We prefabricate and repair pipework on customers' sites, and the welders lose too much time going round short pieces by hand. I want an automatic TIG welding station for pipe-to-flange, elbow and tee joints, with filler wire, that we build ourselves: 60 a year for our workshop containers. It should grip anything from 25 to 200 mm across, and 5 inch pipe (141.3 mm) has to pass right through. The heaviest piece is 60 kg, its centre of mass up to 85 mm beyond the grip and 100 mm off the pipe's axis. Joints lie up to 300 mm from the grip. Butt welds are done with the pipe lying, flange fillets with it standing. Lying down, an elbow's leg can stick out 350 mm from the axis. We need 0.1 to 5 turns a minute round the joint.

One person sets it up, with no more than 100 N of hand force to change a full load from lying to standing. It gets 2.0 x 2.0 m of floor and 2.1 m of headroom, whatever position it's in, and the hoist takes 500 kg. Power is 230 V single phase, 1.5 kW at most. Our 300 A welding sources and water coolers stay outside it. They come with 50-70 cable plugs and 8 mm hoses, and their high-frequency start has upset control gear before. Wire is 1.0 mm on S300 spools (51 mm bore, drive pin 44.5 mm off centre). One emergency stop must kill motion, wire and arc together.

Keep parts and labour under about 15,000 euros without the source. We're a steel fabrication and machining shop. There's no money for moulds or casting patterns at this volume, and nobody here to scrape or hand-fit.

**Design reasoning**

**What turns, and what stands still**

The first choice is whether the torch goes round the pipe or the pipe goes round under the torch. An orbiting head would have to close round 25 mm and open past 200 mm, drag its hoses along, and weld from below for half of each turn. If the work turns, the weld pool stays in one position and the hoses hardly move. So I use a hollow three-jaw chuck that tilts from level to upright, and a torch on a column beside it.

The chuck is bought, all but its top jaws: 384 mm across, 165 mm bore, jaws from 25 to 200 mm. The spindle behind it has a 150 mm bore, so 141.3 mm pipe passes. I put the axis at 800 mm. The deck's lugs top out at 404 mm, which leaves 396 mm for an elbow's leg.

**Tilting 184 kg by hand**

The work is 60 kg, the chuck with its spindle about 79 kg, the housing about 45 kg. A housing carried from one side would put about 1,800 N at 0.22 m, or 400 N m of bending, into one bearing set. Between two pedestals each 6008 bearing carries about 900 N, or 1,030 N with the work off to its side, against 11.6 kN static.

The jaws end 215 mm ahead of the tilt axis, so the work's centre lies at 300 mm. The chuck group's own imbalance is about 6.4 kg m, and the back plate and drive return 0.9. With the 100 mm offset at its worst, the torque is √((60 × 0.30 + 5.5)² + (60 × 0.10)²) × 9.81 = 238 N m. A size 75 self-locking worm box gives 250 N m.

The price aim decides against a tilt motor with its drive. A handwheel does the job, on a 68 mm crank. Through 80:1 alone the crank would need about 155 N. A 2:1 input stage makes it 160:1 and 40 turns for 90°. At an assumed 28% efficiency that is 238 / (160 × 0.28 × 0.068) = 78 N. The drive trunnion is 42CrMo4. On the 24 mm left beside its keyway, 238 N m gives about 88 MPa in shear.

That thin torque margin also picks the spindle bearing. Every millimetre that the chuck moves forward adds (60 + 79) × 9.81 / 1000 = 1.4 N m, so I have about 9 mm to give away. Two spaced bearings, the second in front of the first, would use that up. One bolted crossed roller bearing, 160 x 295 x 35, takes the whole moment, 277 N m when level. With the weight, that is an equivalent load of about 4 kN against 173 kN static.

**Turning slowly, with 300 A through the spindle**

The offset work needs 60 × 9.81 × 0.1 = 59 N m; I rate the axis at 100 N m. The bore must stay open, so the drive sits beside it: a 400 W servo, a 100:1 worm box, and a 20-tooth pinion on a 120-tooth ring gear, module 2.5. That is 600:1, so 3,000 rpm gives 5 rpm, and 0.1 rpm is still 60 rpm at the motor. The worm box's 29 N m allows 174 N m at the chuck, and the servo drive's current limit holds the peak to 170.

The welding current must not return through the bearings. A copper ring is shrunk on the spindle with 0.09 mm of interference, and two 160 A brushes run on it. They stand on phenolic posts, so the current has no way to the lead through the bearing and the housing. A stainless baffle keeps the gear's grease off the brush track. The hoods come off to reach both. A 70 mm² lead carries the current back to the plus socket.

**A column outside the cabinet**

The torch column runs along the right edge, clear of the work. Two rails side by side would need 120 mm for their 60 mm blocks, and the rail beam is 80 mm wide. I put one SBR25 rail on top of the beam and the other on the cabinet's side, 234 mm lower. With a full spool, the overhanging column and head's roughly 200 N m then becomes about 850 N at the blocks; at 60 mm spacing it would be about 3,300 N.

Travel is 880 mm and the carriage 360 mm long, so the 1,320 mm rails suffice. They run on behind the right pedestal, because the torch must reach the upright chuck. The carriage is pushed by hand and locked by a lever, again for the price. The lock hooks round the shaft and floats in the carriage, so its force stays out of the ball bushings.

Lift has to be powered and must hold when the supply fails. A ball screw would need a brake. A 50:1 worm box with a 36-tooth, module 1.5 pinion on a rack holds by itself. The head with a full 15 kg spool weighs about 34 kg, or 330 N. The axis gives 600 N, which is 600 × 0.027 = 16 N m on a 17 N m box. Its 900 N peak is 24 N m, above that rating, so the drive's limit must come down to 17 / 0.027 = 630 N before release.

Weave and arc length are the same ±30 mm slide built twice, with an 8 x 2 ball screw and a NEMA 17 motor. Between them a swivel, clamped by hand, leans the torch 45° for fillets. Arc voltage goes to the controller, which can correct the arc length.

**Making it without patterns or fitting**

At 60 a year the structure is welded from S235 tube, laser-cut sheet and plate. Welding pulls all of it, and nobody will scrape it true. So the surfaces that set alignment are machined afterwards: rail pads, pedestal soles and bores, the main bearing's seat and the carriage's block seats. The slides' beds, end blocks and tables are milled from aluminium bar. Shafts and flanges are turned. The ring gear starts as a laser-cut ring and is hobbed. Chuck, reducers, guides, motors, torch and feeder are bought.

Valve, flow switches and hose joints sit in a walled bay at the rear right, with two drain holes. The bay also screens the mains gear from the torch's side of the ignition, and a 15 kV filter guards the arc voltage lines. The return lead still has to leave the bay and cross the cabinet to the left pedestal. The chuck's cables hang in a free loop from the left pedestal to the back of the housing. The torch bundle arches over the slides.

The rotator is built up complete, with the bearings pressed on its trunnions. Both pedestals slide over them, and the whole unit is lowered onto the cabinet's beam, screwed and dowelled. Column, head and feeder follow. The electrical plate goes in from above before the decks close.

**Check against the brief**

- Grip 25 to 200 mm, and 141.3 mm pipe through a 150 mm bore: met with the pipe lying. To stand, it can reach only √(342² − 71²) = 334 mm behind the tilt axis, or its edge strikes the pedestal beam, 342 mm below, on the way up. For longer pipe that is a miss, and a question to the buyer: may its flanges be welded lying?
- 60 kg at the stated offsets: missed, as the tilt box has only 5% to spare on torque. A longer overhang needs a lighter piece. In mid-tilt only the worm box holds the load, so it must be a size larger, with the added torque kept as reserve and the spindle as short as now; its fit has to be worked out, and its extra weight comes off the spreader's.
- Hand force: 78 N by calculation; to be tested, as the efficiency is assumed.
- Lying and standing: met. Upright, a vertical torch stops 40 mm short of the spindle's axis. Swivelled 45°, it passes the axis by about 5 mm.
- Joints 300 mm from the grip: met, about 365 mm upright and more when level.
- Elbow leg 350 mm: met, 396 mm.
- Tees: a tee fitting's butt welds run round the axis like an elbow's, with the same 396 mm for its branch. A branch set straight on a pipe has a saddle-shaped seam; that isn't shown, and its path has to be worked out.
- 0.1 to 5 rpm: met.
- 300 A: not shown for the brushes. Their 320 A counts on even sharing, and above 53% of the current one is overloaded; work out their shares, or add a third. The rest is met by ratings: torch 300 A, power block 350 A, sockets 400 A at 60% duty, or about 310 A without a pause. How warm the return lead gets in its loom is to be tested.
- Plugs, hoses and spool: met, with 50-70 sockets, 8 mm unions and a 50.6 mm hub, its pin 44.5 mm off centre.
- 230 V, 1.5 kW: met; (400 + 480 + 240) / 0.85 = 1.3 kW with everything at full load.
- Floor and headroom: met. 1.68 m wide with the pendant's lead, 1.69 m deep with the column right forward, 1.85 m high with the lift up.
- 500 kg: missed until there is a spreader, whose weight and height under 2.1 m have to be worked out. My budget was 390 kg, but the groups add up to about 439 kg with a half-used spool and a 9 kg fitting, 13% over it; a full spool makes it about 446 kg. With one sling slack an eye carries about 225 kg, so I use swivel rings rated 300 kg in any direction. That is for a centred load; column and head pull it to the right, so the worst eye's share is still to be calculated. They sit low on the end walls, so the lift needs a spreader, of under 50 kg, to keep the slings upright and clear of the machine. The centre of mass lies above the rings, so the machine could roll over: the spreader must be a rigid four-point frame, its hook higher above it than that centre is above the rings.
- Emergency stop: one button cuts everything off, but that it all stops together isn't shown. Stored charge can run the motors on, so the relay must also switch the servo drive's safe torque off, which isn't wired in the model yet, and the run-on of the steppers and the wire feeder needs a sum. The button's two channels trip a safety relay, which drops the chuck, lift and slide drives, the wire feeder and the arc enable. The drives of chuck, lift and slides hang on two contactors in series, as a single one that sticks closed would leave them live. The relay monitors both, and won't reset while either sticks. The long top-hat rail is full, so the second contactor has a short one of its own at the rear of the electrical plate.
- High-frequency immunity: to be tested.
- 15,000 euros: not costed; parts and hours must be priced before release.

One weakness remains. The torch has no breakaway. The slide guides bear 57 N m. With the torch reached right out it is 0.53 m from the arc length guide, so that is about 110 N at the torch. The lift can push 900 N at its peak, and still 630 N once limited, so driving the torch into the work will damage the guides. Taught heights are the only protection. They won't save a hand, so the torch needs a sprung mount that gives way below 110 N and trips the safety relay; it may cost stiffness.

None of this is in the model that follows:
- Release waits for the tilt box, torch mount and lifting frame, and for the other points left open above.
- It waits for the buyer's answer on long pipe too, as a no changes the pedestal beam, the rear deck and the frame under them.

design.py (build123d, millimetres) builds the pieces and their assembly, and ends with product, the parts list, where each made piece names the folder of its shop programs. Part 1 of 5:

FILE: design.py
"""Compact automatic TIG pipe and flange welding station: tilting hollow chuck, travelling column, torch head and wire feeder."""
import functools
from math import acos, asin, cos, degrees, pi, radians, sin, sqrt, tan

from build123d import *


# ---------------------------------------------------------------- sizes: cabinet
WIDTH, LENGTH, BELLY, TOP = 800, 1450, 50, 400
SKIN, FLOOR_T = 3, 1.5
TUBE_W, TUBE_H, TUBE_WALL, TUBE_R = 80, 40, 2.5, 6
SIDE_X = (SKIN + TUBE_W / 2, WIDTH - SKIN - TUBE_W / 2)
SIDE_L, CROSS_L, POST_L = LENGTH - 2 * SKIN, WIDTH - 2 * (SKIN + TUBE_W), TOP - BELLY - 2 * TUBE_H
MID_X, MID_Y, MID_Z = WIDTH / 2, LENGTH / 2, (TOP + BELLY) / 2
POST_Y = (SKIN + TUBE_H / 2, 490, 960, LENGTH - SKIN - TUBE_H / 2)
FOOT_Y, FOOT_D, FOOT_BOSS_D, BOSS_RIM = (45, LENGTH - 45), 105, 26, 3
EYE_Z, EYE_BOSS_D, EYE_BOSS_L = 341, 20, SKIN + TUBE_H + 4
FAN_X, FAN_Z, FAN, FAN_PITCH, FAN_DEPTH = 185, 227, 120, 105, 25
DECK_W, DECK_T, DECK_UPSTAND = 680, 3, 56
DECK_X = WIDTH - SKIN - TUBE_W - 0.5 - DECK_W / 2
DECK_Y, REAR_DECK_Y, DECK_SCREW_X, DECK_SCREW_Y = (45, 779), (1062, 1405), 373, 68
LUG_PITCH, LUG_L, LUG_W, LUG_H, UPSTAND_LUG_Z = 36, 22, 4, 1, 34
LEDGE_Y, LEDGE_PITCH, LEDGE_NUT_Y, RIVET_NUT = (770, 1070), 540, -9, (7, 9, 12)
SILL_W, SILL_T, SILLS = 15, 8, ((SKIN + TUBE_W, LEDGE_Y[0] - TUBE_H / 2), (LEDGE_Y[1] + TUBE_H / 2, LENGTH - SKIN - TUBE_W))  # under the decks' right edges
EARTH_BAR_AT, EARTH_BAR_T, EARTH_BAR_SCREWS = (390, 1423), 8, (-25, 0, 25)
PLATE_Y, PLATE_W, PLATE_L, PLATE_T, PLATE_PITCH = 420, 600, 560, 6, 520  # electrical plate
PLATE_Z = BELLY + TUBE_H + PLATE_T
HATCH_X, HATCH_W, HATCH_H, HATCH_LAP = 320, 260, 200, 20  # service panel in the rear wall
MAINS_AT, SWITCH_AT, SIGNAL_AT = (130, 140), (130, 300), (130, 220)  # rear wall fittings
SOCKETS_AT, UNIONS_AT = [(575, 300), (660, 300)], [(530, 130), (600, 130), (530, 200)]  # plus, minus; argon, water out, water back
BAY_X, BAY_Y, BAY_GROMMET_AT, DRAINS_AT = 490, LEDGE_Y[1], (575, 320), [(600, 1120), (600, 1380)]  # wet bay in the rear right corner
VALVE_AT, FLOW_AT, SENSE_FILTER_AT = (1320, 130), [(1215, 130), (1300, 200)], (1240, 270)  # on its side wall
SOCKET_IN, BLOCK_T, BLOCK_PORT = 35, 25, 32  # power block on the minus socket
OUTLET_Y, OUTLET_Z, OUTLET_M, GROMMET_HOLE = (1130, 720, 640), 140, (50, 25, 25), 48  # the torch bundle and the head's two trunks leave the right wall
BEAM_W, BEAM_H, BEAM_WALL, BEAM_WEB = 280, 58, 8, 5
BEAM_X = (2 * SKIN, WIDTH - SKIN - TUBE_W)

# ---------------------------------------------------------------- sizes: tilt axis and rotator (z runs along the spindle)
AXIS_X, AXIS_Y, AXIS_Z = 360, 920, 800
PED_W, PED_D, PED_TOP, PED_T, PED_PLATE, PED_GAP = 120, 200, 880, 3, 10, 230
SOLE_W, SOLE_T, SOLE_BOLTS, SOLE_HOLE, SOLE_HOLE_AT = 130, 12, (86, 240), 64, (14, 50)
PED_Z = TOP + BEAM_H + SOLE_T
PED_X = (AXIS_X - PED_GAP - PED_W / 2, AXIS_X + PED_GAP + PED_W / 2)
WINDOW_Z, LEAD_Z, LEAD_HOLE, LOOM_AT = 680, 492, 16, (SOLE_HOLE_AT[1], 530)
HUB_D, HUB_PCD, HUB_SPIGOT, HUB_T, TILT_PILOT_H = 136, 115, 95, 10, 2.5
JOURNAL, RACE_D, RACE_W = 40, 68, 15  # bearing 6008
TRUNNION_D, TRUNNION_T, TRUNNION_PCD, TRUNNION_SINK, TRUNNION_END = 86, 13, 66, 5, 28
TILT, TILT_RATIO, STOP_R, STOP_PIN, STOP_HEAD = 90, 80, 82, 20, 16
STOP_LEAD = 2 * degrees(asin((STOP_PIN + STOP_HEAD) / 4 / STOP_R))
TILT_WORM, TILT_BOX_W, INPUT_AT = 75, 112, (180, -35)
INPUT_RATIO = 2  # handwheel turns to one of the worm
WHEEL_D, CRANK_R = 156, 68
OCT_W, OCT_H, OCT_CUT, HOOD_T, HOOD_R, CHEEK_T = 420, 400, 85, 10, 10, 20
HOOD_GAP, COVER_GAP = 0.4, 0.1
HOOD_BACK_SCREWS = [(x, (OCT_W + OCT_H) / 2 - OCT_CUT - HOOD_T / sqrt(2) - abs(x)) for x in (-190, 190)]
BACK_Z, WALL_Z, COVER_T = (-56, -40), (-40, 55), 3
HOOD_SCREWS, CHEEK_SCREWS = [(x, OCT_H / 2 - HOOD_T / 2) for x in (-105, 105)], [(202, y) for y in (-100, -15, 15, 100)]
SLEW_BORE, SLEW_D, SLEW_W, SLEW_PITCH, SLEW_IN, SLEW_OUT, SLEW_SINK = 160, 295, 35, 227.5, 184, 270, 5
SPINDLE_Z = BACK_Z[1] - SLEW_SINK + SLEW_W
SPINDLE_BORE, SPINDLE_L, GEAR_SEAT, RING_SEAT, SEAL_SEAT = 150, 75, 214, 210, 206
MODULE, GEAR_TEETH, PINION_TEETH, GEAR_W, GEAR_Z, GEAR_PCD, BACKLASH = 2.5, 120, 20, 20, 12, 240, 0.12
PINION_ANGLE, PINION_R = -45, MODULE * (GEAR_TEETH + PINION_TEETH) / 2
TURN_WORM, TURN_BOX_W, TURN_RATIO, TURN_SHAFT = 40, 72, 100, 18
TURN_BOLTS = [(16, 46), (46, 16), (-16, -46), (-46, -16)]
BAFFLE_D, BAFFLE_T = 316, 1
RING_D, RING_W, RING_Z, BRUSH_ANGLES, BRUSH_R = 236, 29, GEAR_Z + GEAR_W + BAFFLE_T, (135, 225), 180  # welding return
RING_PCD, BRUSH_Z = (RING_SEAT + RING_D) / 2, SPINDLE_Z + RING_Z + 17
RETURN_AT, HOME_LEAD_AT, HOME_Z = (-166, -45), (-166, 45), SPINDLE_Z + GEAR_Z / 2
RETURN_LEAD_D = 15  # welding cable H01N2-D, 70 mm2
HOME_NOTCH_D, HOME_NOTCH_DEPTH = 20, 6
ACCESS_D, LOOM_CLIP_AT, LOOM_CLIP_H = STOP_PIN, (-132, -88), 40
FACE_D, FACE_T, FACE_PCD = 392, 20, 186

# ---------------------------------------------------------------- sizes: chuck (z from its back)
CHUCK_D, CHUCK_L, CHUCK_BORE, CHUCK_RECESS, CHUCK_PCD = 384, 70, 165, 196, 360
CHUCK_Z = SPINDLE_Z + SPINDLE_L + FACE_T
ROOM_IN, ROOM_OUT, ROOM_Z, REGISTER_H = 98, 168, (5.5, 50), 4  # the scroll's room
REGISTER_D, SCROLL_BORE = 2 * ROOM_OUT - 0.2, 2 * ROOM_IN + 0.16
JAW_ANGLES, KEY_ANGLES = (30, 150, 270), (210, 330, 90)
SLOT_W, SLOT_Z, TEE_W, TEE_Z = 28, 45.5, 40, (56, 61)
SCROLL_PITCH, SCROLL_R, SCROLL_ARCS, RIB_W, TOOTH_W, RIB_Z = 10, 102, 38, 4.6, 4.8, 46
KEY_MODULE, KEY_TEETH, CROWN_TEETH, KEY_FLANK, KEY_Z, KEY_D, KEY_PILOT, KEY_NECK = 3, 9, 108, 25, 23, 34, 12, 16  # bevel gears
CROWN_R, CROWN_W, CROWN_TIP = KEY_MODULE * CROWN_TEETH / 2, 24, 0.75 * KEY_MODULE
KEEPER_R, KEY_SQUARE = 177, 14
GRIP_R, JAW_TRAVEL, JAW_TEETH = 80, (-67.5, 20), 8  # holds 25 to 200 mm, with two teeth or more between the scroll's turns
BASE_JAW, JAW_SEAT, JAW_SCREWS, TENON = (92, 200), 72, (102, 186), (134, 154)
JAW_W, JAW_FLANK, JAW_STEPS = 38, 50, ((122, 130), (162, 113), (208, 96))

# ---------------------------------------------------------------- sizes: travel, column and lift
PAD_W, PAD_T, RAIL_Y, RAIL_PITCH, RAIL_GAUGE = 60, 16, 5, 200, 35
RAIL_L = 1320  # the rails run on behind the pedestal, so that the torch reaches the work on the upright chuck
SHAFT_D, SHAFT_H, BUSH_TOP, BUSH_W, BUSH_L, BUSH_PITCH = 25, 33, 60, 60, 65, 40  # SBR25
RAIL_X, SIDE_RAIL_Z = 759, 255
RAIL_SCREWS = [(x, y) for x in (-RAIL_GAUGE / 2, RAIL_GAUGE / 2) for y in range(RAIL_PITCH // 2, RAIL_L, RAIL_PITCH)]
CAR_Y, CAR_L, CAR_T, GUSSET_Y, TRAVEL = 755, 360, 12, 159, (-500, 380)
SEAT_SINK, SEAT_OVER = 1, 4  # the bushing blocks' seats, milled after welding
CAR_X, CAR_Z, BUSH_Y = WIDTH + PAD_T + BUSH_TOP - SEAT_SINK, TOP + TUBE_H + PAD_T + BUSH_TOP - SEAT_SINK, (CAR_L - BUSH_L) / 2
BUFFER_D, LOCK_Y, LOCK_SPIGOT, LOCK_PIN_R = 25, 50, 20, 17
BUFFER_Y = [CAR_Y + end + way * (GUSSET_Y + (CAR_T + BUFFER_D) / 2) for end, way in zip(TRAVEL, (-1, 1))]
COL_W, COL_D, COL_WALL, COL_R, COL_Y, COL_Z = 80, 120, 5, 8, 655, (290, 1517)
COL_X = CAR_X + CAR_T + COL_W / 2
COL_BOLTS = [(y, z) for y in (-30, 30) for z in (330, 480)]
STRIP_W, STRIP_T, GUIDE_Z, GUIDE_L, GUIDE_PITCH, GUIDE_H = 60, 10, 1095, 850, 60, 30  # profile rail 20
STRIP_SCREWS = [(x, z) for x in (-21, 21) for z in (-365, -220, 0, 220, 365)]
GUIDE_SCREWS = [GUIDE_PITCH * (k - 6.5) for k in range(14)]
BLOCK_Z, BLOCK_PITCH, LIFT = (1090, 1170), (32, 36), (-380, 310)
LIFT_WORM, LIFT_BOX_W, LIFT_BOX_H, LIFT_RATIO, LIFT_SHAFT, LIFT_Z, LIFT_BOLTS, LIFT_NECK = 30, 56, 80, 50, 14, 1130, (54, 44), 122
RACK_MODULE, RACK_BAR, RACK_TEETH, RACK_Y, CARRIER_T, LIFT_TEETH = 1.5, 16, 156, 632, 12, 36
RACK_SCREWS, CARRIER_SCREWS = range(-320, 321, 160), range(-345, 346, 138)
RACK_PITCH = pi * RACK_MODULE
RACK_L, RACK_Z = 735, LIFT_Z - 7 * RACK_PITCH
LIFT_X = COL_X + COL_W / 2 + RACK_BAR - RACK_MODULE + RACK_MODULE * LIFT_TEETH / 2
LIFT_STOP_Y, LIFT_STOP_HEAD, STOP_BOSS_D = 610, 13, 13
LIFT_STOP_Z = [LIFT_Z + end + way * (LIFT_BOX_H + LIFT_STOP_HEAD) / 2 for end, way in zip(LIFT, (-1, 1))]
SADDLE_BACK, SADDLE_T, SADDLE_X, SADDLE_Z = COL_Y - COL_D / 2 - STRIP_T - GUIDE_H, 12, (866, 1046), (979, 1200)
SADDLE_Y = SADDLE_BACK - SADDLE_T
LIMIT_X, LIMIT_Z = 984, [LIFT_Z + way * ((LIFT_BOX_H + LIFT_STOP_HEAD) / 2 + 2) for way in (-1, 1)]  # each trips 8 mm before its stop and stays on
BOX_W, BOX_D, BOX_H, BOX_Y, BOX_Z, BOX_SCREWS = 80, 120, 140, 592, 975, (1000, 1025)
BOX_GLANDS, BOX_TOP_GLANDS, BOX_TRUNKS = (-38, 0, 38), (-25, 5, 35), (30, -30)

# ---------------------------------------------------------------- sizes: slides (x along the stroke) and torch head
ARM_Y, ARM_Z, WEAVE_X, WEAVE_Z, ARC_X = 470, 1117, 898, 1017, 862
SLIDE_W, SLIDE_H, SLIDE_WALL, SLIDE_FLOOR, MOUNT_L, BED_END, END_T = 64, 52, 7, 7, 40, 144, 10
SCREW_Z, SCREW_LEAD, STROKE, SLED_X, SLED_L, SLED_Z, SLED_TOP = 32, 2, 30, 90, 36, (21, 43), 56
SLED_CHANNEL, TIE_SCREWS = 32, [(y, z) for y in (-28, 28) for z in (10, 44)]
BED_SCREWS, SLED_SCREWS, MINI_SCREWS = (24, 56), (14, 40), (28, 28)
MINI_X, MINI_L, MINI_HOLES, MINI_BLOCK = SLED_X, 120, (-40, 0, 40), 60.4  # wide profile rail MGW12H
NUT_D, NUT_PCD, NUT_ANGLES, THRUST_X = 14, 21, (30, 150, 210, 330), 28  # ball screw 8 x 2
PAD_AT, SENSOR_AT, STRIP_HOLES = (-19, 31), (19, 31), [(x, y) for x in (34, 148) for y in (-8, 8)]
NEMA17, NEMA17_PITCH, NEMA17_PILOT, NEMA23, NEMA23_PITCH, NEMA23_PILOT = 42, 31, 22, 57, 47.14, 38.1
SHELF_L, SHELF_H, SHELF_BOLTS = 125, 38, (36, 18)
SWIVEL, SWIVEL_D, SWIVEL_T, SWIVEL_FLANGE, SWIVEL_PIN_R, SWIVEL_PIN = 45, 30, 28, 72, 24, 8
SWIVEL_PLAY, VEE_D, VEE_Y = 0.03, 28, 2.5  # a relief opposite the lock leaves the shaft two lands, 124 degrees apart
SWIVEL_H = ARM_Z - WEAVE_Z - SLED_TOP
ARM_D, ARM_WALL, ARM_L, ARM_SCREW, NOSE_L, PLUG_L = 57, 2, 206, 10, 16, 22
ARM_X = ARC_X - SLED_TOP
HOSE_SLOT, HOSE_SLOT_Z, MANIFOLD = (136, 30), 104, (22, 40)
NOSE_X = ARM_X - 4 - ARM_L
TORCH_D, TORCH_UP, SLEEVE_D, WIRE_DOWN, WIRE_TUBE, REACH = 25, 7, 30, 20, 6, (-40, 60)
TORCH_Z, TIP_DROP, CLIP_T, CLIP_X = ARM_Z + TORCH_UP, 70, 6, (470, 512)
TAIL_X = NOSE_X + PLUG_L - REACH[0]
GUIDE_RUN, GUIDE_BEND, GUIDE_R, GUIDE_TIP, GUIDE_END = 186, 38, 60, 42, 630
BOOM_D, BOOM_WALL, BOOM_R, BOOM_Z, ROOT_X, ROOT_H, ROOT_L, ROOT_BOLTS = 32, 3, 50, 1125, (955, 980), 70, 98, (-24, 0, 24)
SPOOL_X, SPOOL_Z, SPOOL_Y, SPOOL_D, SPOOL_W, SPOOL_BORE, BOOM_OVER = 1390, 1385, 438, 300, 102, 51, 30
CLAMP_X, CLAMP_H, CLAMP_T, CLAMP_PITCH = (1075, 1149), 23, 20, 48
FEED_X, FEED_Y, TRAY_W, TRAY_Y, TRAY_T = 1112, 378, 100, (345, 506), 10
FEED_Z = BOOM_Z + CLAMP_H + TRAY_T
BUNDLE_D, HANGER_Y, HANGER_OUT, HANGER_AT = 32, 484, 30, (18.5, 39)
FEED_SHAFT, WIRE_H, WIRE_Y, ROLL_D, FEED_MOTOR_Y = 28, 74, -24, 30, 102
FEED_TEETH, ROLL_TEETH, ROLL_SPAN = 44, 38, (14.5, 30)  # module 1
FEED_SCREWS = [(-35, -7), (35, -7), (0, 88), (0, 116)]
PENDANT_AT, PENDANT_LEAN, PENDANT_W, PENDANT_H, PENDANT_T, HOOK_Y = (-40, AXIS_Y, 925), 28, 200, 146, 36, 110
REST_W, REST_T, REST_SCREWS = 90, 5, [(-20, 61), (20, 61)]
HOOK_W, HOOK_H, HOOK_LIP, REST_EAR = 60, 24, 30, 26  # the pendant's hook hangs between two ears of the rest

# ---------------------------------------------------------------- sizes: electrical plate, from its middle
DIN_Y, DIN_L, DIN_W, DIN_H, DIN_SCREWS = -170, 590, 35, 7.5, (-255, 0, 255)  # EN 60715
FILTER_AT, SERVO_DRIVE_AT, FEED_DRIVE_AT, BOARD_AT, EARTH_AT = (-240, 160), (-220, -10), (200, -10), (-110, 160), (-270, 60)
STEPPER_DRIVES_AT, SIGNALS_AT = [(x, -10) for x in (-110, -10, 90)], (60, 170)
FILTER_PITCH, SERVO_DRIVE_PITCH, DRIVE_PITCH, VALVE_PITCH = 100, 160, 112, 40
FILTER_H, SERVO_DRIVE_H, DRIVE_H, POLE_PITCH = 40, 150, 34, 10
DIN_X = {"Breaker": -250, "Contactor": -205, "Control supply": -143, "Stepper supply": -59, "Safety relay": 16, "PLC": 114, "Terminal row": 235}
DIN_SIZE = {"Breaker": (36, 84, 76), "Contactor": (45, 84, 92), "Control supply": (63, 124, 120), "Stepper supply": (85, 124, 130), "Safety relay": (45, 100, 118), "PLC": (150, 90, 86), "Terminal row": (90, 50, 48), "End clamp": (9.5, 50, 35)}
END_CLAMP_X = (-273, -106.5, -11.5, 285)
SHORT_DIN_AT, SHORT_DIN_L, SHORT_DIN_PITCH, SHORT_CLAMP_PITCH = (-15, 235), 70, 40, 55  # the second contactor's own rail
BOARD_W, BOARD_L, BOARD_T, BOARD_PITCH, STANDOFF_H = 130, 60, 1.6, (120, 50), 10
BOARD_PLUG_X, BOARD_PLUG_Y, BOARD_ARC_PITCH = 57, 9, 15.24

# ---------------------------------------------------------------- standard sizes
PITCH = {3: 0.5, 4: 0.7, 5: 0.8, 6: 1, 8: 1.25, 10: 1.5, 12: 1.75, 16: 2}
CLEAR = {3: 3.4, 4: 4.5, 5: 5.5, 6: 6.6, 8: 9, 10: 11, 12: 13.5}  # ISO 273
HEAD = {3: 5.5, 4: 7, 5: 8.5, 6: 10, 8: 13, 10: 16, 12: 18}  # ISO 4762
COUNTERBORE = {3: 6, 4: 7.5, 5: 9.5, 6: 11, 8: 14.5, 10: 17.5, 12: 20}
BUTTON = {3: 5.7, 4: 7.6, 5: 9.5, 6: 10.5}  # ISO 7380
SOCKET = {3: 2.5, 4: 3, 5: 4, 6: 5, 8: 6, 10: 8, 12: 10}
EDGE_BREAK = 0.4  # on the cut edges of large or thin pieces, where a hand meets them
NUTS = {8: (13, 6.8), 12: (18, 10.8), 16: (24, 14.8)}  # ISO 4032
RIGHT, LEFT, BACK, FRONT, UP, DOWN = (1, 0, 0), (-1, 0, 0), (0, 1, 0), (0, -1, 0), (0, 0, 1), (0, 0, -1)
AXES, PLANES, CUT = {"x": RIGHT, "y": BACK, "z": UP}, {"x": Plane.YZ, "y": Plane.XZ, "z": Plane.XY}, Mode.SUBTRACT
STEEL, C45, ALLOY = "mild steel S235", "steel C45", "alloy steel 42CrMo4"
ALU, STAINLESS, PHENOLIC = "aluminium 6061-T6", "stainless steel 304", "phenolic laminate"
BLACK, WHITE, GREY, SILVER = "#262628 paint", "#ecece8 paint", "#9ea6aa paint", "#d2d4d8 paint"
BRIGHT, ANODISED, BLACK_ANODISED = "bright steel", "aluminium", "black anodised aluminium"

PIECES, HOLES, BROKEN_EDGES, COPIES = {}, {}, {}, {}
_drawing = []


# ---------------------------------------------------------------- the parts list
def listed(name, entry):
    """Enters a piece in the parts list, with the holes and threads that its function draws."""
    def enter(function):
        @functools.cache
        @functools.wraps(function)
        def make():
            PIECES[name], HOLES[name] = entry, []
            _drawing.append(name)
            part = function()
            _drawing.pop()
            return part
        make.piece = name
        return make
    return enter


def made(name, material, finish, **more):
    return listed(name, {"folder": name.lower().replace(" ", "_"), "material": material, "finish": finish, **more})


def bought(name, sold_as, material, finish, grams, **more):
    return listed(name, {"bought": sold_as, "material": material, "finish": finish, "grams": grams, **more})


# ---------------------------------------------------------------- features
def mid(size, at=0):
    return at - size / 2, at + size / 2


def polar(r, angle):
    return r * cos(radians(angle)), r * sin(radians(angle))


def circle_of(pcd, count, start=0):
    return [polar(pcd / 2, start + 360 * k / count) for k in range(count)]


def corners(w, h, at=(0, 0)):
    return [(u, v) for u in mid(w, at[0]) for v in mid(h, at[1])]


def point(axis, level, uv):
    """A point of the sketch plane across an axis: (y, z), (x, z) or (x, y)."""
    return {"x": (level, *uv), "y": (uv[0], level, uv[1]), "z": (*uv, level)}[axis]


def across(axis, level):
    return Plane(point(axis, level, (0, 0)), PLANES[axis].x_dir, PLANES[axis].z_dir)


def facing(origin, z_dir, x_dir=None):
    """A place with its z axis the given way."""
    sideways = abs(Vector(z_dir).X)
    return Plane(origin, x_dir or (BACK if sideways > 0.999 else RIGHT if sideways < 0.001 else Vector(z_dir).cross(Vector(RIGHT))), z_dir).location


def prism(axis, span, outline, mode=Mode.ADD):
    """Extrudes an outline; a third number at a corner is its radius."""
    with BuildSketch(across(axis, span[0])) as sketch:
        Polygon(*[corner[:2] for corner in outline], align=None)
        for u, v, r in (corner for corner in outline if len(corner) == 3):
            fillet(sketch.vertices().sort_by_distance((u, v, 0))[0], r)
    extrude(sketch.sketch, span[1] - span[0], dir=AXES[axis], mode=mode)


def slab(axis, span, w, h, at=((0, 0),), r=0, turn=0, mode=Mode.ADD):
    """Extrudes rectangles with corner radius r; at half the height they are slots."""
    with BuildSketch(across(axis, span[0])) as sketch:
        with Locations(*at):
            if r == h / 2:
                SlotOverall(w, h, rotation=turn)
            elif r:
                RectangleRounded(w, h, r, rotation=turn)
            else:
                Rectangle(w, h, rotation=turn)
    extrude(sketch.sketch, span[1] - span[0], dir=AXES[axis], mode=mode)


def block(xs, ys, zs, mode=Mode.ADD):
    slab("z", zs, xs[1] - xs[0], ys[1] - ys[0], [(sum(xs) / 2, sum(ys) / 2)], mode=mode)


def disc(axis, span, d, at=((0, 0),), bore=0, mode=Mode.ADD):
    with BuildSketch(across(axis, span[0])) as sketch:
        with Locations(*at):
            Circle(d / 2)
            if bore:
                Circle(bore / 2, mode=CUT)
    extrude(sketch.sketch, span[1] - span[0], dir=AXES[axis], mode=mode)


def hexagon(axis, span, flats, at=(0, 0), mode=Mode.ADD):
    prism(axis, span, [(at[0] + u, at[1] + v) for u, v in circle_of(flats / cos(pi / 6), 6)], mode)


def turned(profile, place=Location(), mode=Mode.ADD):
    """Revolves (diameter, z) corners about z; a third number at a corner is its chamfer."""
    with BuildSketch(Plane.XZ) as sketch:
        Polygon(*[(corner[0] / 2, corner[1]) for corner in profile], align=None)
        for d, z, c in (corner for corner in profile if len(corner) == 3):
            chamfer(sketch.vertices().sort_by_distance((d / 2, z, 0))[0], c)
    revolve(place * sketch.sketch, Axis.Z.located(place), mode=mode)


def box_tube(axis, span, w, h, wall=TUBE_WALL, r=TUBE_R):
    slab(axis, span, w, h, r=r)
    slab(axis, span, w - 2 * wall, h - 2 * wall, r=r - wall, mode=CUT)


def break_edges(*ways, openings=0):
    """Chamfers the outlines of the outermost faces that look the given ways, and so many of their largest openings."""
    rims = [(way, rim, k > 0) for way in ways for face in faces().group_by(Axis((0, 0, 0), way))[-1]
            for k, rim in enumerate(face.wires().sort_by(SortBy.LENGTH, reverse=True)[:1 + openings])]
    BROKEN_EDGES[_drawing[-1]] = rims
    chamfer(list(dict.fromkeys(edge for _, rim, _ in rims for edge in rim.edges())), EDGE_BREAK)


def thread(d, start, end, pitch=None, male=True):
    PIECES[_drawing[-1]].setdefault("threads", []).append({"male": male, "d": d, "pitch": pitch or PITCH[d], "from": tuple(start), "to": tuple(end)})


def holes(way, level, at, d, depth, blind=False, counterbore=None, countersink=None, tap=None, pitch=None, ream=False, screw=None):
    """Holes that start at a level and run the given way; with level None, "at" holds their mouths. screw names what goes in."""
    way = Vector(way)
    mouths = [Vector(p if level is None else point("xyz"[[abs(c) for c in way].index(1)], level, p)) for p in at]
    wide, drilled = tap or d, depth + (2.5 * pitch if tap and blind else 0)
    if counterbore:
        profile = [(counterbore[0], 0), counterbore, (wide, counterbore[1])]
    elif countersink:
        profile = [(countersink, 0), (wide, (countersink - wide) / 2)]
    else:
        profile = [(wide, 0)]
    profile += [(wide, depth)] + ([(d, depth), (d, drilled)] if drilled > depth else []) + [(0, drilled + blind * d / 2 / tan(radians(59)))]
    with BuildSketch(Plane.XZ) as sketch:
        Polygon((0, 0), *[(size / 2, z) for size, z in profile], align=None)
    drill = revolve(sketch.sketch, Axis.Z, mode=Mode.PRIVATE)
    with Locations(*[facing(mouth, way) for mouth in mouths]):
        add(drill, mode=CUT)
    for mouth in mouths:
        HOLES[_drawing[-1]].append(dict(at=mouth, way=way, d=d, depth=depth, drilled=drilled, blind=blind, counterbore=counterbore, countersink=countersink, tap=tap, pitch=pitch, ream=ream, screw=screw))
        if tap:
            thread(tap, mouth, mouth + way * depth, pitch, male=False)


def tapped(way, level, at, m, depth, blind=False, pitch=None, screw=None):
    pitch = pitch or PITCH[m]
    holes(way, level, at, round(m - pitch + 0.01, 1), depth, blind, tap=m, pitch=pitch, screw=screw)


def cleared(way, level, at, m, depth, screw=None, sunk=0, flush=False):
    """Clearance holes, plain, counterbored (sunk deep) or countersunk for ISO 10642 (flush)."""
    holes(way, level, at, CLEAR[m], depth, counterbore=(COUNTERBORE[m], sunk) if sunk else None, countersink=2.24 * m if flush else None, screw=screw)


def radial(r, angle, z):
    """The way, level and mouth of a hole toward the z axis."""
    return (*polar(-1, angle), 0), None, [(*polar(r, angle), z)]


def wheel_face(module, teeth, flank=20):
    """The section of an involute wheel, with a tooth on +x."""
    pitch_r, alpha = module * teeth / 2, radians(flank)
    base, tip, root = pitch_r * cos(alpha), pitch_r + module, pitch_r - 1.25 * module
    low = max(base, root)

    def half(r):
        roll = acos(min(base / r, 1))
        return degrees((pi * module / 2 - BACKLASH) / 2 / pitch_r + tan(alpha) - alpha - tan(roll) + roll)

    with BuildLine() as tooth:
        for side in (-1, 1):
            ThreePointArc(*[polar(r, side * half(r)) for r in (low, 0.6 * low + 0.4 * tip, tip)])
            if low > root:
                Line(*[polar(r, side * half(r)) for r in (root, low)])
        ThreePointArc(*[polar(tip, side * half(tip)) for side in (-1, 0, 1)])
        ThreePointArc(polar(root, half(root)), polar(root, 180 / teeth), polar(root, 360 / teeth - half(root)))
    return Face(Wire([edge.rotate(Axis.Z, 360 * k / teeth) for k in range(teeth) for edge in tooth.edges()]))


def spur_teeth(span, module, teeth):
    extrude(Pos(0, 0, span[0]) * wheel_face(module, teeth), span[1] - span[0], dir=UP)


def keyed_bore(span, d, key, over):
    """A bore along z with a DIN 6885 keyway on +x."""
    disc("z", span, d, mode=CUT)
    block((0, d / 2 + over), mid(key), span, CUT)


@functools.cache
def make_screw(standard):
    kind, size = standard.split()
    m, length = map(int, size[1:].split("x"))
    with BuildPart() as screw:
        shank = [(m, -length, m / 20), (0, -length)]
        if kind == "ISO4762":
            turned([(0, m), (HEAD[m], m, m / 10), (HEAD[m], 0), (m, 0), *shank])
            hexagon("z", (0.45 * m, m), SOCKET[m], mode=CUT)
        elif kind == "ISO7380":
            turned([(0, 0.55 * m), (0.8 * m, 0.55 * m), (1.4 * m, 0.38 * m), (BUTTON[m], 0.09 * m), (BUTTON[m], 0), (m, 0), *shank])
            hexagon("z", (0.2 * m, 0.55 * m), 0.6 * m, mode=CUT)
        elif kind == "ISO10642":
            turned([(0, 0), (2.24 * m, 0), (m, -0.62 * m), *shank])
            hexagon("z", (-0.4 * m, 0), 0.6 * m, mode=CUT)
        else:
            turned([(0, 0), (m, 0), *shank])
            hexagon("z", (-0.45 * m, 0), m / 2, mode=CUT)
    return screw.part


def hex_nut(m):
    flats, height = NUTS[m]
    with BuildPart() as nut:
        hexagon("z", (0, height), flats)
        turned([(m, 0), (flats, 0), (1.2 * flats, height / 8), (1.2 * flats, height * 7 / 8), (flats, height), (m, height)], mode=Mode.INTERSECT)
    return nut.part


def dowel(d, length):
    with BuildPart() as pin:
        turned([(0, 0), (d, 0, d / 10), (d, length, d / 10), (0, length)])
    return pin.part


def parallel_key(w, h, length):
    """DIN 6885 A, along z, standing on x = 0."""
    with BuildPart() as key:
        slab("x", (0, h), length, w, r=w / 2, turn=90)
    return key.part


def ring(d, bore, span):
    with BuildPart() as part:
        disc("z", span, d, bore=bore)
    return part.part


def grommet(hole, bore, wall):
    with BuildPart() as part:
        turned([(bore, 3), (hole + 7, 3, 1.5), (hole + 7, 0), (hole, 0), (hole, -wall), (hole + 3, -wall), (hole, -wall - 3), (bore, -wall - 3)])
    return part.part


def gland(m, bore):
    with BuildPart() as part:
        turned([(0, -8), (m, -8), (m, 6), (m + 4, 6), (m + 4, m + 8, 2.5), (0, m + 8)])
        hexagon("z", (0, 4), m + 4)
        disc("z", (-8, m + 8), bore, mode=CUT)
        thread(m, (0, 0, 0), (0, 0, -8), 1.5)
    return part.part


# ---------------------------------------------------------------- cabinet
def rivet_nut_holes(way, level, at, wall):
    holes(way, level, at, RIVET_NUT[0], wall, countersink=RIVET_NUT[1] + 0.2, screw="Rivet nut")


@bought("Rivet nut", "countersunk blind rivet nut M5, knurled, for a 7 hole", "steel", "zinc steel", 2)
def make_rivet_nut():  # the bulge that setting raises behind the wall is left off
    with BuildPart() as nut:
        body, head, length = RIVET_NUT
        turned([(0, -length), (body, -length, 0.4), (body, (body - head) / 2 - 0.1), (head, -0.1), (0, -0.1)])
        tapped(DOWN, -0.1, [(0, 0)], 5, length - 0.1)
    return nut.part


@bought("Weld nut", "hexagon weld nut DIN929 M12", "steel", BLACK, 15)
def make_weld_nut():
    with BuildPart() as nut:
        hexagon("z", (-10, 0), 19)
        tapped(DOWN, 0, [(0, 0)], 12, 10)
    return nut.part


@made("Top tube", STEEL, BLACK)
def make_top_tube():
    with BuildPart() as tube:
        box_tube("y", mid(SIDE_L), TUBE_W, TUBE_H)
        break_edges(FRONT, BACK)
    return tube.part


@made("Bottom tube", STEEL, BLACK)
def make_bottom_tube():
    with BuildPart() as tube:
        box_tube("y", mid(SIDE_L), TUBE_W, TUBE_H)
        holes(UP, -TUBE_H / 2, [(0, y - MID_Y) for y in FOOT_Y], FOOT_BOSS_D - 1, TUBE_WALL)
        break_edges(FRONT, BACK)
    return tube.part


@made("End tube", STEEL, BLACK)
def make_end_tube():
    with BuildPart() as tube:
        box_tube("x", mid(CROSS_L), TUBE_W, TUBE_H)
        rivet_nut_holes(DOWN, TUBE_H / 2, [(DECK_SCREW_X - MID_X, DECK_SCREW_Y - SIDE_X[0])], TUBE_WALL)
    return tube.part


@made("Cross tube", STEEL, BLACK)
def make_cross_tube():
    with BuildPart() as tube:
        box_tube("x", mid(CROSS_L), TUBE_H, TUBE_H)
    return tube.part


@made("Ledge tube", STEEL, BLACK)
def make_ledge_tube():  # carries the decks and the electrical plate
    with BuildPart() as tube:
        box_tube("x", mid(CROSS_L), TUBE_H, TUBE_H)
        rivet_nut_holes(DOWN, TUBE_H / 2, [(x, LEDGE_NUT_Y) for x in mid(LEDGE_PITCH)], TUBE_WALL)
    return tube.part


def deck_sill(span):
    """Seam-welded along the right top tube: the deck laps it, so that nothing drops into the cabinet."""
    with BuildPart() as sill:
        block((-SILL_W, 0), span, (-SILL_T, 0))
    return sill.part


@made("Front deck sill", STEEL, BLACK)
def make_front_deck_sill():
    return deck_sill(SILLS[0])


@made("Rear deck sill", STEEL, BLACK)
def make_rear_deck_sill():
    return deck_sill(SILLS[1])


@made("Corner post", STEEL, BLACK)
def make_corner_post():
    with BuildPart() as post:
        box_tube("z", mid(POST_L), TUBE_W, TUBE_H)
        holes(BACK, -TUBE_H / 2, [(0, EYE_Z - MID_Z)], EYE_BOSS_D, TUBE_H)
    return post.part


@made("Side post", STEEL, BLACK)
def make_side_post():
    with BuildPart() as post:
        box_tube("z", mid(POST_L), TUBE_W, TUBE_H)
    return post.part


@made("Foot boss", STEEL, BLACK)
def make_foot_boss():
    with BuildPart() as boss:
        turned([(0, -BOSS_RIM), (FOOT_BOSS_D + 8, -BOSS_RIM, 0.5), (FOOT_BOSS_D + 8, 0), (FOOT_BOSS_D - 1.4, 0), (FOOT_BOSS_D - 1.4, 20, 1), (0, 20)])
        tapped(DOWN, 20, [(0, 0)], 16, 20 + BOSS_RIM)
    return boss.part


@made("Eye boss", STEEL, BLACK)
def make_eye_boss():  # two more carry the travel stops
    """Passes through the skin and both walls of the corner post, and is welded at both ends."""
    with BuildPart() as boss:
        turned([(0, -BOSS_RIM), (EYE_BOSS_D + 6, -BOSS_RIM, 0.5), (EYE_BOSS_D + 6, 0), (EYE_BOSS_D - 0.2, 0), (EYE_BOSS_D - 0.2, EYE_BOSS_L, 1), (0, EYE_BOSS_L)])
        tapped(UP, -BOSS_RIM, [(0, 0)], 10, 22, blind=True)
    return boss.part


def end_wall():
    """Closes the side tubes' ends, and stops under the radius of the end tube."""
    x, z, notch = MID_X - 1, (TOP - BELLY) / 2 - 1, CROSS_L / 2
    prism("y", (0, SKIN), [(-x, -z, 8), (x, -z, 8), (x, z, 8), (notch, z), (notch - 5, z - 5), (5 - notch, z - 5), (-notch, z), (-x, z, 8)])
    disc("y", (0, SKIN), EYE_BOSS_D, [(side - MID_X, EYE_Z - MID_Z) for side in SIDE_X], mode=CUT)


def on_wall(places):
    return [(x - MID_X, z - MID_Z) for x, z in places]


@made("Front wall", STEEL, BLACK)
def make_front_wall():
    with BuildPart() as wall:
        end_wall()
        disc("y", (0, SKIN), FAN - 6, on_wall([(FAN_X, FAN_Z)]), mode=CUT)
        cleared(BACK, 0, on_wall(corners(FAN_PITCH, FAN_PITCH, (FAN_X, FAN_Z))), 4, SKIN)
        break_edges(FRONT, BACK)
    return wall.part


HATCH_SCREWS = corners(HATCH_W + HATCH_LAP, HATCH_H + HATCH_LAP)


@made("Rear wall", STEEL, BLACK)
def make_rear_wall():
    with BuildPart() as wall:
        end_wall()
        slab("y", (0, SKIN), HATCH_W, HATCH_H, [(HATCH_X - MID_X, 0)], r=10, mode=CUT)
        rivet_nut_holes(FRONT, SKIN, [(x + HATCH_X - MID_X, z) for x, z in HATCH_SCREWS], SKIN)
        for d, places in ((22.5, [SWITCH_AT, SIGNAL_AT]), (30.5, SOCKETS_AT), (14.5, UNIONS_AT), (20.5, [MAINS_AT])):
            disc("y", (0, SKIN), d, on_wall(places), mode=CUT)
        break_edges(BACK, FRONT, openings=1)
    return wall.part


@made("Left wall", STEEL, BLACK)
def make_left_wall():
    with BuildPart() as wall:
        slab("x", (0, SKIN), SIDE_L, TOP - BELLY - 2 * TUBE_R)
        break_edges(LEFT)
    return wall.part


@made("Right wall", STEEL, BLACK)
def make_right_wall():
    with BuildPart() as wall:
        slab("x", (0, SKIN), SIDE_L, TOP - BELLY - 2 * TUBE_R)
        for y, m in zip(OUTLET_Y, OUTLET_M):
            disc("x", (0, SKIN), m + 0.5, [(y - MID_Y, OUTLET_Z - MID_Z)], mode=CUT)
        break_edges(RIGHT)
    return wall.part


@made("Floor sheet", STEEL, BLACK)
def make_floor_sheet():
    with BuildPart() as sheet:
        slab("z", (-FLOOR_T, 0), CROSS_L + 30, SIDE_L - 40, r=5)
        holes(DOWN, 0, [(x - MID_X, y - MID_Y) for x, y in DRAINS_AT], 12, FLOOR_T)
        break_edges(DOWN)
    return sheet.part


@made("Wet bay side", STEEL, BLACK)
def make_wet_bay_side():
    """With the bay's front, seam-welded to floor and walls: it keeps water and the ignition's high frequency from the mains gear."""
    with BuildPart() as wall:
        back, low, high, (near, far) = LENGTH - SKIN, BELLY + TUBE_H, TOP - TUBE_H, SILLS[1]
        prism("x", (0, SKIN), [(BAY_Y, BELLY), (back - TUBE_H, BELLY), (back - TUBE_H, low), (back, low), (back, high), (far, high), (far, TOP - 0.5), (near, TOP - 0.5), (near, high), (BAY_Y, high)])
        tapped(LEFT, SKIN, [*[hole for at in (VALVE_AT, *FLOW_AT) for hole in pair(at, VALVE_PITCH)], *[(y, SENSE_FILTER_AT[1]) for y in mid(FILTER_PITCH, SENSE_FILTER_AT[0])]], 4, SKIN)
    return wall.part


@made("Wet bay front", STEEL, BLACK)
def make_wet_bay_front():
    with BuildPart() as wall:
        side, low, high = WIDTH - SKIN, BELLY + TUBE_H, TOP - TUBE_H
        prism("y", (-FLOOR_T, 0), [(BAY_X, BELLY), (side - TUBE_W, BELLY), (side - TUBE_W, low), (side, low), (side, high), (BAY_X, high)])
        disc("y", (-FLOOR_T, 0), GROMMET_HOLE, [BAY_GROMMET_AT], mode=CUT)
    return wall.part


@bought("Bay grommet", "rubber grommet for a 48 hole, wall 1.5", "rubber", "black rubber", 11)
def make_bay_grommet():
    return grommet(GROMMET_HOLE, 32, FLOOR_T)


@made("Pedestal beam", STEEL, BLACK)
def make_pedestal_beam():
    with BuildPart() as beam:
        block(BEAM_X, mid(BEAM_W), (-BEAM_WALL, 0))
        for x in PED_X:
            cleared(DOWN, 0, corners(*SOLE_BOLTS, (x, 0)), 12, BEAM_WALL)
            holes(DOWN, 0, [(x, y) for y in mid(SOLE_BOLTS[1])], 8, BEAM_WALL, ream=True)
        disc("z", (-BEAM_WALL, 0), SOLE_HOLE, [(PED_X[0] + SOLE_HOLE_AT[0], SOLE_HOLE_AT[1])], mode=CUT)  # cable way
    return beam.part


@made("Beam web", STEEL, BLACK)
def make_beam_web():
    with BuildPart() as web:
        block(BEAM_X, mid(BEAM_WEB), (0, BEAM_H - BEAM_WALL))
    return web.part


@made("Beam end", STEEL, BLACK)
def make_beam_end():
    with BuildPart() as plate:
        block((0, SKIN), mid(BEAM_W), (-BEAM_H, 0))
    return plate.part


@made("Rail beam", STEEL, BLACK)
def make_rail_beam():
    with BuildPart() as tube:
        box_tube("y", mid(SIDE_L), TUBE_W, TUBE_H)
        holes(LEFT, TUBE_W / 2, [(y - MID_Y, 0) for y in BUFFER_Y], EYE_BOSS_D, TUBE_WALL)  # for the bosses of the travel stops
    return tube.part


@made("Rail beam cap", STEEL, BLACK)
def make_rail_beam_cap():
    with BuildPart() as cap:
        slab("y", (0, SKIN), TUBE_W, TUBE_H, r=TUBE_R)
    return cap.part


@made("Rail pad", STEEL, BLACK)
def make_rail_pad():
    """Both pads are milled and tapped in one clamping of the welded cabinet."""
    with BuildPart() as pad:
        block(mid(PAD_W), (0, RAIL_L), (-PAD_T, 0))
        tapped(DOWN, 0, RAIL_SCREWS, 6, PAD_T)
    return pad.part


LUGS = {}


def tread_plate(span, screws, upstand=0):  # the lugs are embossed, where the steel mill rolls them in
    length = span[1] - span[0]
    end, t = length / 2, DECK_T
    if upstand:
        prism("x", mid(DECK_W), [(-end, 0), (end, 0, 2 * t), (end, upstand), (end - t, upstand), (end - t, t, t), (-end, t)])
        break_edges(LEFT, RIGHT, FRONT, UP)
    else:
        slab("z", (0, t), DECK_W, length)
        break_edges(UP, DOWN)
    holes(DOWN, t, [(x - DECK_X, y - sum(span) / 2) for x, y in screws], 6.5, t, screw="Bonding washer")
    nx, ny = int((DECK_W - 20) / LUG_PITCH), int((length - 60) / LUG_PITCH)
    lugs = [((i - (nx - 1) / 2) * LUG_PITCH, (j - (ny - 1) / 2) * LUG_PITCH, 45 if (i + j) % 2 else 135) for i in range(nx) for j in range(ny)]
    places = [Location((x, y), angle) for x, y, angle in lugs]
    if upstand:
        places += [facing((x, end, UPSTAND_LUG_Z), FRONT) * Rot(0, 0, 45) for x, _, _ in lugs[::ny]]
    with BuildSketch() as foot:
        Rectangle(LUG_L + 2 * LUG_H, LUG_W + 2 * LUG_H)
    lug = extrude(foot.sketch, LUG_H, taper=45, mode=Mode.PRIVATE)
    for z, mode in ((t, Mode.ADD), (0, CUT)):
        with Locations(*[place * Pos(0, 0, z) for place in places]):
            add(lug, clean=False, mode=mode)
    LUGS[_drawing[-1]] = lugs


@made("Front deck", STEEL, BLACK)
def make_front_deck():
    with BuildPart() as deck:
        tread_plate(DECK_Y, [(DECK_SCREW_X, DECK_SCREW_Y), *[(x, LEDGE_Y[0] + LEDGE_NUT_Y) for x in mid(LEDGE_PITCH, MID_X)]], DECK_UPSTAND)
    return deck.part


@made("Rear deck", STEEL, BLACK)
def make_rear_deck():
    with BuildPart() as deck:
        tread_plate(REAR_DECK_Y, [(WIDTH - DECK_SCREW_X, LENGTH - DECK_SCREW_Y), *[(x, LEDGE_Y[1] - LEDGE_NUT_Y) for x in mid(LEDGE_PITCH, MID_X)]])
    return deck.part


@bought("Bonding washer", "toothed lock washer DIN6798 A5.3", "spring steel", "blackened steel", 0.27)
def make_bonding_washer():  # earths a cover, on a spot left bare of paint
    with BuildPart() as washer:
        disc("z", (0, 0.6), 10)  # teeth left off
        cleared(DOWN, 0.6, [(0, 0)], 5, 0.6, "Bonding screw")
    return washer.part


@made("Service panel", STEEL, BLACK)
def make_service_panel():  # with the cooling air's outlet
    with BuildPart() as panel:
        slab("y", (0, FLOOR_T), HATCH_W + 2 * HATCH_LAP, HATCH_H + 2 * HATCH_LAP, r=6)
        slab("y", (0, FLOOR_T), 90, 5, [(x, z) for x in (-55, 55) for z in range(-70, 71, 14)], r=2.5, mode=CUT)
        cleared(FRONT, FLOOR_T, HATCH_SCREWS, 5, FLOOR_T, "Bonding washer")
    return panel.part


FOOT = "cast iron levelling foot M16, base 105, 1500 kg"


@bought("Levelling foot", FOOT, "cast iron", "#2c6e49 paint", 1100)
def make_levelling_foot():
    with BuildPart() as foot:
        turned([(0, 0), (FOOT_D, 0), (FOOT_D, 14, 2), (40, 16), (36, 24), (0, 24)])
        for turn in (0, 90):
            slab("z", (12, 20), 78, 8, r=4, turn=turn)
    return foot.part


@bought("Foot stud", FOOT, "steel", "zinc steel", 90)
def make_foot_stud():
    with BuildPart() as stud:
        hexagon("z", (24, 30), 22)
        turned([(0, 30), (16, 30), (16, 78, 1), (0, 78)])
        thread(16, (0, 0, 30), (0, 0, 78))
    return stud.part


@listed("Foot nut", {"bought": "ISO4032 M16"})
def make_foot_nut():
    return hex_nut(16)


@bought("Lifting eye", "swivel lifting ring with an M10 stud, forged, grade 8, zinc flake, 300 kg in any direction", "alloy steel", "zinc steel", 80)
def make_lifting_eye():  # the ring, which turns into the sling's pull, is drawn in one with its stud
    with BuildPart() as eye:
        turned([(0, -17), (10, -17, 1), (10, 0), (25, 0), (25, 4), (15, 9), (0, 9)])
        with Locations((0, 0, 24)):
            Torus(17.5, 4, rotation=(0, 90, 0))
        thread(10, (0, 0, 0), (0, 0, -17))
    return eye.part


@bought("Fan", "axial fan 120 x 120 x 25, 24 V 4 W, 135 m3/h", "PBT", "black plastic", 160)
def make_fan():
    with BuildPart() as fan:
        slab("z", (0, FAN_DEPTH), FAN, FAN, r=6)
        disc("z", (0, FAN_DEPTH), FAN - 4, bore=44, mode=CUT)
        for turn in (0, 90):
            slab("z", (0, 3), FAN - 2, 5, turn=turn)
        with Locations((0, 0, 14)), PolarLocations(37, 7):
            Box(36, 24, 1.5, rotation=(35, 0, 0))
        cleared(DOWN, FAN_DEPTH, corners(FAN_PITCH, FAN_PITCH), 4, FAN_DEPTH, "Fan screw")
    return fan.part


@bought("Fan guard", "fan filter guard 120 mm with M4 inserts", "ABS", "black plastic", 55)
def make_fan_guard():
    with BuildPart() as guard:
        slab("z", (0, 12), FAN + 2, FAN + 2, r=3)
        disc("z", (0, 12), FAN - 6, mode=CUT)
        disc("z", (9.5, 12), 24)
        for d in range(36, FAN - 10, 12):
            disc("z", (9.5, 12), d, bore=d - 5)
        for turn in (0, 45, 90, 135):
            slab("z", (9.5, 12), FAN - 4, 2.5, turn=turn)
        tapped(UP, 0, corners(FAN_PITCH, FAN_PITCH), 4, 8, blind=True)
    return guard.part


@bought("Bundle gland", "cable gland M50", "PA6", "black plastic", 95)
def make_bundle_gland():
    return gland(OUTLET_M[0], BUNDLE_D + 1)


# ---------------------------------------------------------------- electrics, gas and water in the cabinet
def pair(at, pitch):
    return [(at[0], y) for y in mid(pitch, at[1])]


@made("Electrical plate", ALU, "aluminium")
def make_electrical_plate():
    with BuildPart() as plate:
        slab("z", (-PLATE_T, 0), PLATE_W, PLATE_L, r=5)
        holes(DOWN, 0, corners(LEDGE_PITCH, PLATE_PITCH), 6.5, PLATE_T, screw="Plate screw")
        units = [(FILTER_AT, FILTER_PITCH), (SERVO_DRIVE_AT, SERVO_DRIVE_PITCH), *[(at, DRIVE_PITCH) for at in (*STEPPER_DRIVES_AT, FEED_DRIVE_AT, SIGNALS_AT)]]
        tapped(DOWN, 0, [*[hole for unit in units for hole in pair(*unit)], *[(x, DIN_Y) for x in DIN_SCREWS], *[(x, SHORT_DIN_AT[1]) for x in mid(SHORT_DIN_PITCH, SHORT_DIN_AT[0])], EARTH_AT], 4, PLATE_T)
        tapped(DOWN, 0, corners(*BOARD_PITCH, BOARD_AT), 3, PLATE_T)
    return plate.part


def top_hat_rail(length, screws_x):
    with BuildPart() as rail:
        half = [(13.5, 0), (13.5, DIN_H - 1), (DIN_W / 2, DIN_H - 1), (DIN_W / 2, DIN_H), (12.5, DIN_H), (12.5, 1)]
        prism("x", mid(length), half + [(-y, z) for y, z in reversed(half)])
        cleared(DOWN, 1, [(x, 0) for x in screws_x], 4, 1, "DIN rail screw")
    return rail.part


@bought("DIN rail", "top-hat rail EN 60715 35 x 7.5, 590 long", "steel", "zinc steel", 197)
def make_din_rail():
    return top_hat_rail(DIN_L, DIN_SCREWS)


@bought("Short DIN rail", "top-hat rail EN 60715 35 x 7.5, 70 long", "steel", "zinc steel", 23)
def make_short_din_rail():
    return top_hat_rail(SHORT_DIN_L, mid(SHORT_DIN_PITCH))


def poles(w):
    count = int(w / (POLE_PITCH + 1))
    return [(k - (count - 1) / 2) * POLE_PITCH for k in range(count)]

def din_unit():
    """A case that clips on the top-hat rail, with a row of terminals on each shoulder."""
    w, d, h = DIN_SIZE[_drawing[-1]]
    with BuildPart() as unit:
        half = [(DIN_W / 2 + 0.1, DIN_H), (DIN_W / 2 + 0.1, DIN_H - 1), (DIN_W / 2 - 0.6, DIN_H - 1), (DIN_W / 2 + 0.4, 3), (d / 2, 3), (d / 2, h - 16), (d / 2 - 14, h - 16), (d / 2 - 14, h)]
        prism("x", mid(w), half + [(-y, z) for y, z in reversed(half)])
        if poles(w):
            disc("z", (h - 21, h - 16), 8, [(x, y) for x in poles(w) for y in mid(d - 14)], mode=CUT)
    return unit.part


@bought("Breaker", "residual-current circuit breaker 2-pole C10, 230 V 10 A, 30 mA type F", "PA6", "white plastic", 220)
def make_breaker():
    return din_unit()


@bought("Contactor", "contactor 230 V 12 A, coil 24 V with suppressor, and a mirror contact", "PA6", "dark grey plastic", 480)
def make_contactor():
    return din_unit()


@bought("Control supply", "DIN rail power supply 230 V to 24 V 10 A 240 W", "aluminium", ANODISED, 1000)
def make_control_supply():
    return din_unit()


@bought("Stepper supply", "DIN rail power supply 230 V to 48 V 10 A 480 W", "aluminium", ANODISED, 1500)
def make_stepper_supply():
    return din_unit()


@bought("Safety relay", "two-channel emergency stop relay 24 V, three safety contacts 8 A and a signal contact, with feedback loop", "PA6", "yellow plastic", 350)
def make_safety_relay():
    return din_unit()


@bought("PLC", "PLC 24 V, 24 inputs, 16 outputs, 4 pulse axes, 2 analogue in and out", "ABS", "dark grey plastic", 650)
def make_plc():
    return din_unit()


@bought("Terminal row", "DIN rail terminal blocks 2.5 mm2, three decks, 48 ways with earth, four 2 A fuse terminals and one of 6.3 A", "PA6", "grey plastic", 150)
def make_terminal_row():
    return din_unit()


@bought("End clamp", "screwed end clamp for a 35 mm top-hat rail", "PA6", "grey plastic", 11)
def make_end_clamp():
    return din_unit()


def flanged_unit(w, pitch, h, fins=0, screw="Unit screw, nylon patch"):
    """A case on a base flange with a screw at each end."""
    slab("z", (0, 3), w, pitch + 10, r=2)
    slab("z", (3, h), w, pitch - 12, r=2)
    if fins:
        slab("z", (h - 6, h), 3, pitch, [(7 * k - w / 2 + 6, 0) for k in range(fins)], mode=CUT)
    if pitch > VALVE_PITCH:  # a strip of keyed plugs at each end
        slab("z", (h - 6, h + 8), 44, 12, pair((0, 0), pitch - 30))
        disc("z", (h, h + 8), 8, [(x, y) for x in poles(44) for y in mid(pitch - 30)], mode=CUT)
    cleared(DOWN, 3, pair((0, 0), pitch), 4, 3, screw)


@bought("Mains filter", "mains filter 250 V 10 A", "steel", "zinc steel", 300)
def make_mains_filter():
    with BuildPart() as unit:
        flanged_unit(50, FILTER_PITCH, FILTER_H)
    return unit.part


@bought("Servo drive", "AC servo drive 230 V 400 W, 2.8 A, 8.4 A peak, with safe torque off", "ABS", "dark grey plastic", 900)
def make_servo_drive():
    with BuildPart() as unit:
        flanged_unit(50, SERVO_DRIVE_PITCH, SERVO_DRIVE_H, fins=2)
    return unit.part


@bought("Stepper drive", "closed-loop stepper drive 48 V, 4.2 A peak", "aluminium", "black paint", 280)
def make_stepper_drive():
    with BuildPart() as unit:
        flanged_unit(75, DRIVE_PITCH, DRIVE_H, fins=5)
    return unit.part


@bought("Feeder drive", "four-quadrant DC motor drive 24 V 6 A with encoder input", "aluminium", "blue paint", 220)
def make_feeder_drive():
    with BuildPart() as unit:
        flanged_unit(70, DRIVE_PITCH, DRIVE_H, fins=4)
    return unit.part


@bought("Signal terminals", "terminal module 36 ways 0.5 mm2, with a screen clamp", "PA6", "green plastic", 180)
def make_signal_terminals():
    with BuildPart() as unit:
        flanged_unit(70, DRIVE_PITCH, DRIVE_H)
    return unit.part


BAY_SCREW = "Bay screw, nylon patch"


@bought("Sense filter", "potted high-frequency filter for arc voltage sensing, 15 kV pulse, two wound chokes, 0.5 A fuse in each line", "PA6", "black plastic", 320)
def make_sense_filter():
    with BuildPart() as unit:
        flanged_unit(50, FILTER_PITCH, FILTER_H, screw=BAY_SCREW)
    return unit.part


@bought("Gas valve", "solenoid valve 2/2 G1/8, 24 V 5 W, with hose tails", "brass", "brass", 190)
def make_gas_valve():
    with BuildPart() as valve:
        flanged_unit(36, VALVE_PITCH, 26, screw=BAY_SCREW)
        disc("z", (26, 60), 26)
        disc("x", mid(70), 8, [(0, 14)])
        disc("x", mid(70), 4, [(0, 14)], mode=CUT)
    return valve.part


@bought("Flow switch", "flow switch G1/8, 24 V reed contact, with hose tails", "brass", "brass", 160)
def make_flow_switch():
    with BuildPart() as switch:
        flanged_unit(46, VALVE_PITCH, 30, screw=BAY_SCREW)
        disc("x", mid(80), 8, [(0, 14)])
        disc("x", mid(80), 4, [(0, 14)], mode=CUT)
    return switch.part


@made("Arc voltage board", "FR4", "green plastic")
def make_arc_voltage_board():
    with BuildPart() as board:
        slab("z", (0, BOARD_T), BOARD_W, BOARD_L)
        holes(DOWN, BOARD_T, corners(*BOARD_PITCH), 3.2, BOARD_T, screw="Board screw")
    return board.part


@bought("Board standoff", "hexagon standoff M3 x 10, male and female", "brass", "brass", 2)
def make_board_standoff():
    with BuildPart() as standoff:
        hexagon("z", (0, STANDOFF_H), 5.5)
        disc("z", (-5, 0), 3)
        tapped(DOWN, STANDOFF_H, [(0, 0)], 3, 6, blind=True)
        thread(3, (0, 0, 0), (0, 0, -5))
    return standoff.part


@made("Earth bar", STEEL, BRIGHT)
def make_earth_bar():
    """The frame's own earth, left bare of paint: one screw each for the inlet, the electrical plate and the terminal row."""
    with BuildPart() as bar:
        block(mid(80), mid(20), (0, EARTH_BAR_T))
        tapped(DOWN, EARTH_BAR_T, [(x, 0) for x in EARTH_BAR_SCREWS], 4, EARTH_BAR_T)
    return bar.part


@bought("Earth lug", "ring terminal M4, 2.5 mm2", "copper", "tin", 2)
def make_earth_lug():
    with BuildPart() as lug:
        slab("z", (0, 1), 22, 9, [(0, 6.5)], r=4.5, turn=90)
        disc("y", (9, 18), 5, [(0, 2.8)])
        cleared(DOWN, 1, [(0, 0)], 4, 1)
    return lug.part


@bought("Earth washer", "toothed lock washer DIN6798 A4.3", "spring steel", "zinc steel", 0.14)
def make_earth_washer():
    with BuildPart() as washer:
        disc("z", (0, 0.5), 8)  # teeth left off
        cleared(DOWN, 0.5, [(0, 0)], 4, 0.5, "Earth screw")
    return washer.part


def bulkhead(m, head, out, inside, bore=0):
    """A fitting with a collar outside the wall and a fine thread through it."""
    turned([(bore, -inside), (m - 2, -inside), (m - 2, -12), (m, -12), (m, 0), (head, 0), (head, out, 1.5), (bore, out)])
    thread(m, (0, 0, 0), (0, 0, -12), 1.5)


def panel_nut(m):
    with BuildPart() as nut:
        hexagon("z", (-SKIN - 5, -SKIN), m + 6)
        tapped(DOWN, -SKIN, [(0, 0)], m, 5, pitch=1.5)
    return nut.part


@bought("Main switch", "rotary main switch 2-pole 230 V 16 A, 22 mm fixing", "PA6", "red plastic", 90)
def make_main_switch():
    with BuildPart() as switch:
        bulkhead(22, 44, 8, 45)
        slab("z", (8, 26), 40, 10, r=3)
    return switch.part


@bought("Signal socket", "circular panel socket 10-pole 5 A for the welding source, 22 mm fixing", "zinc", "nickel", 30)
def make_signal_socket():
    with BuildPart() as socket:
        bulkhead(22, 28, 10, 20)
        disc("z", (2, 10), 18, mode=CUT)
    return socket.part


@bought("Welding socket", "insulated welding cable panel socket 50-70, 400 A at 60% duty", "brass", "black plastic", 120)
def make_welding_socket():
    with BuildPart() as socket:
        bulkhead(30, 42, 16, SOCKET_IN)
        disc("z", (-10, 16), 13, mode=CUT)
        tapped(UP, -SOCKET_IN, [(0, 0)], 10, 16, blind=True)
    return socket.part


@bought("Power block", "power cable adapter for a water-cooled TIG torch, 350 A, with water outlet and insulating boot", "brass", "black plastic", 340)
def make_power_block():
    """The torch's copper braid lies in its water return hose; here the current enters the braid and the water leaves it."""
    with BuildPart() as adapter:
        slab("z", (-BLOCK_T, 0), 28, BLOCK_PORT + 28, [(0, BLOCK_PORT / 2)], r=4)
        disc("z", (-BLOCK_T - 15, -BLOCK_T), 16, [(0, BLOCK_PORT)])
        disc("y", (BLOCK_PORT, 2 * BLOCK_PORT), 8, [(0, -BLOCK_T / 2)])
        disc("z", (-BLOCK_T - 15, -8), 6, [(0, BLOCK_PORT)], mode=CUT)
        disc("y", (BLOCK_PORT, 2 * BLOCK_PORT), 4, [(0, -BLOCK_T / 2)], mode=CUT)
        cleared(UP, -BLOCK_T, [(0, 0)], 10, BLOCK_T, "Power block screw", sunk=12)
    return adapter.part


@bought("Hose union", "bulkhead push-in union 8 mm, M14", "brass", "nickel", 30)
def make_hose_union():
    with BuildPart() as union:
        bulkhead(14, 19, 12, 22, bore=6)
    return union.part
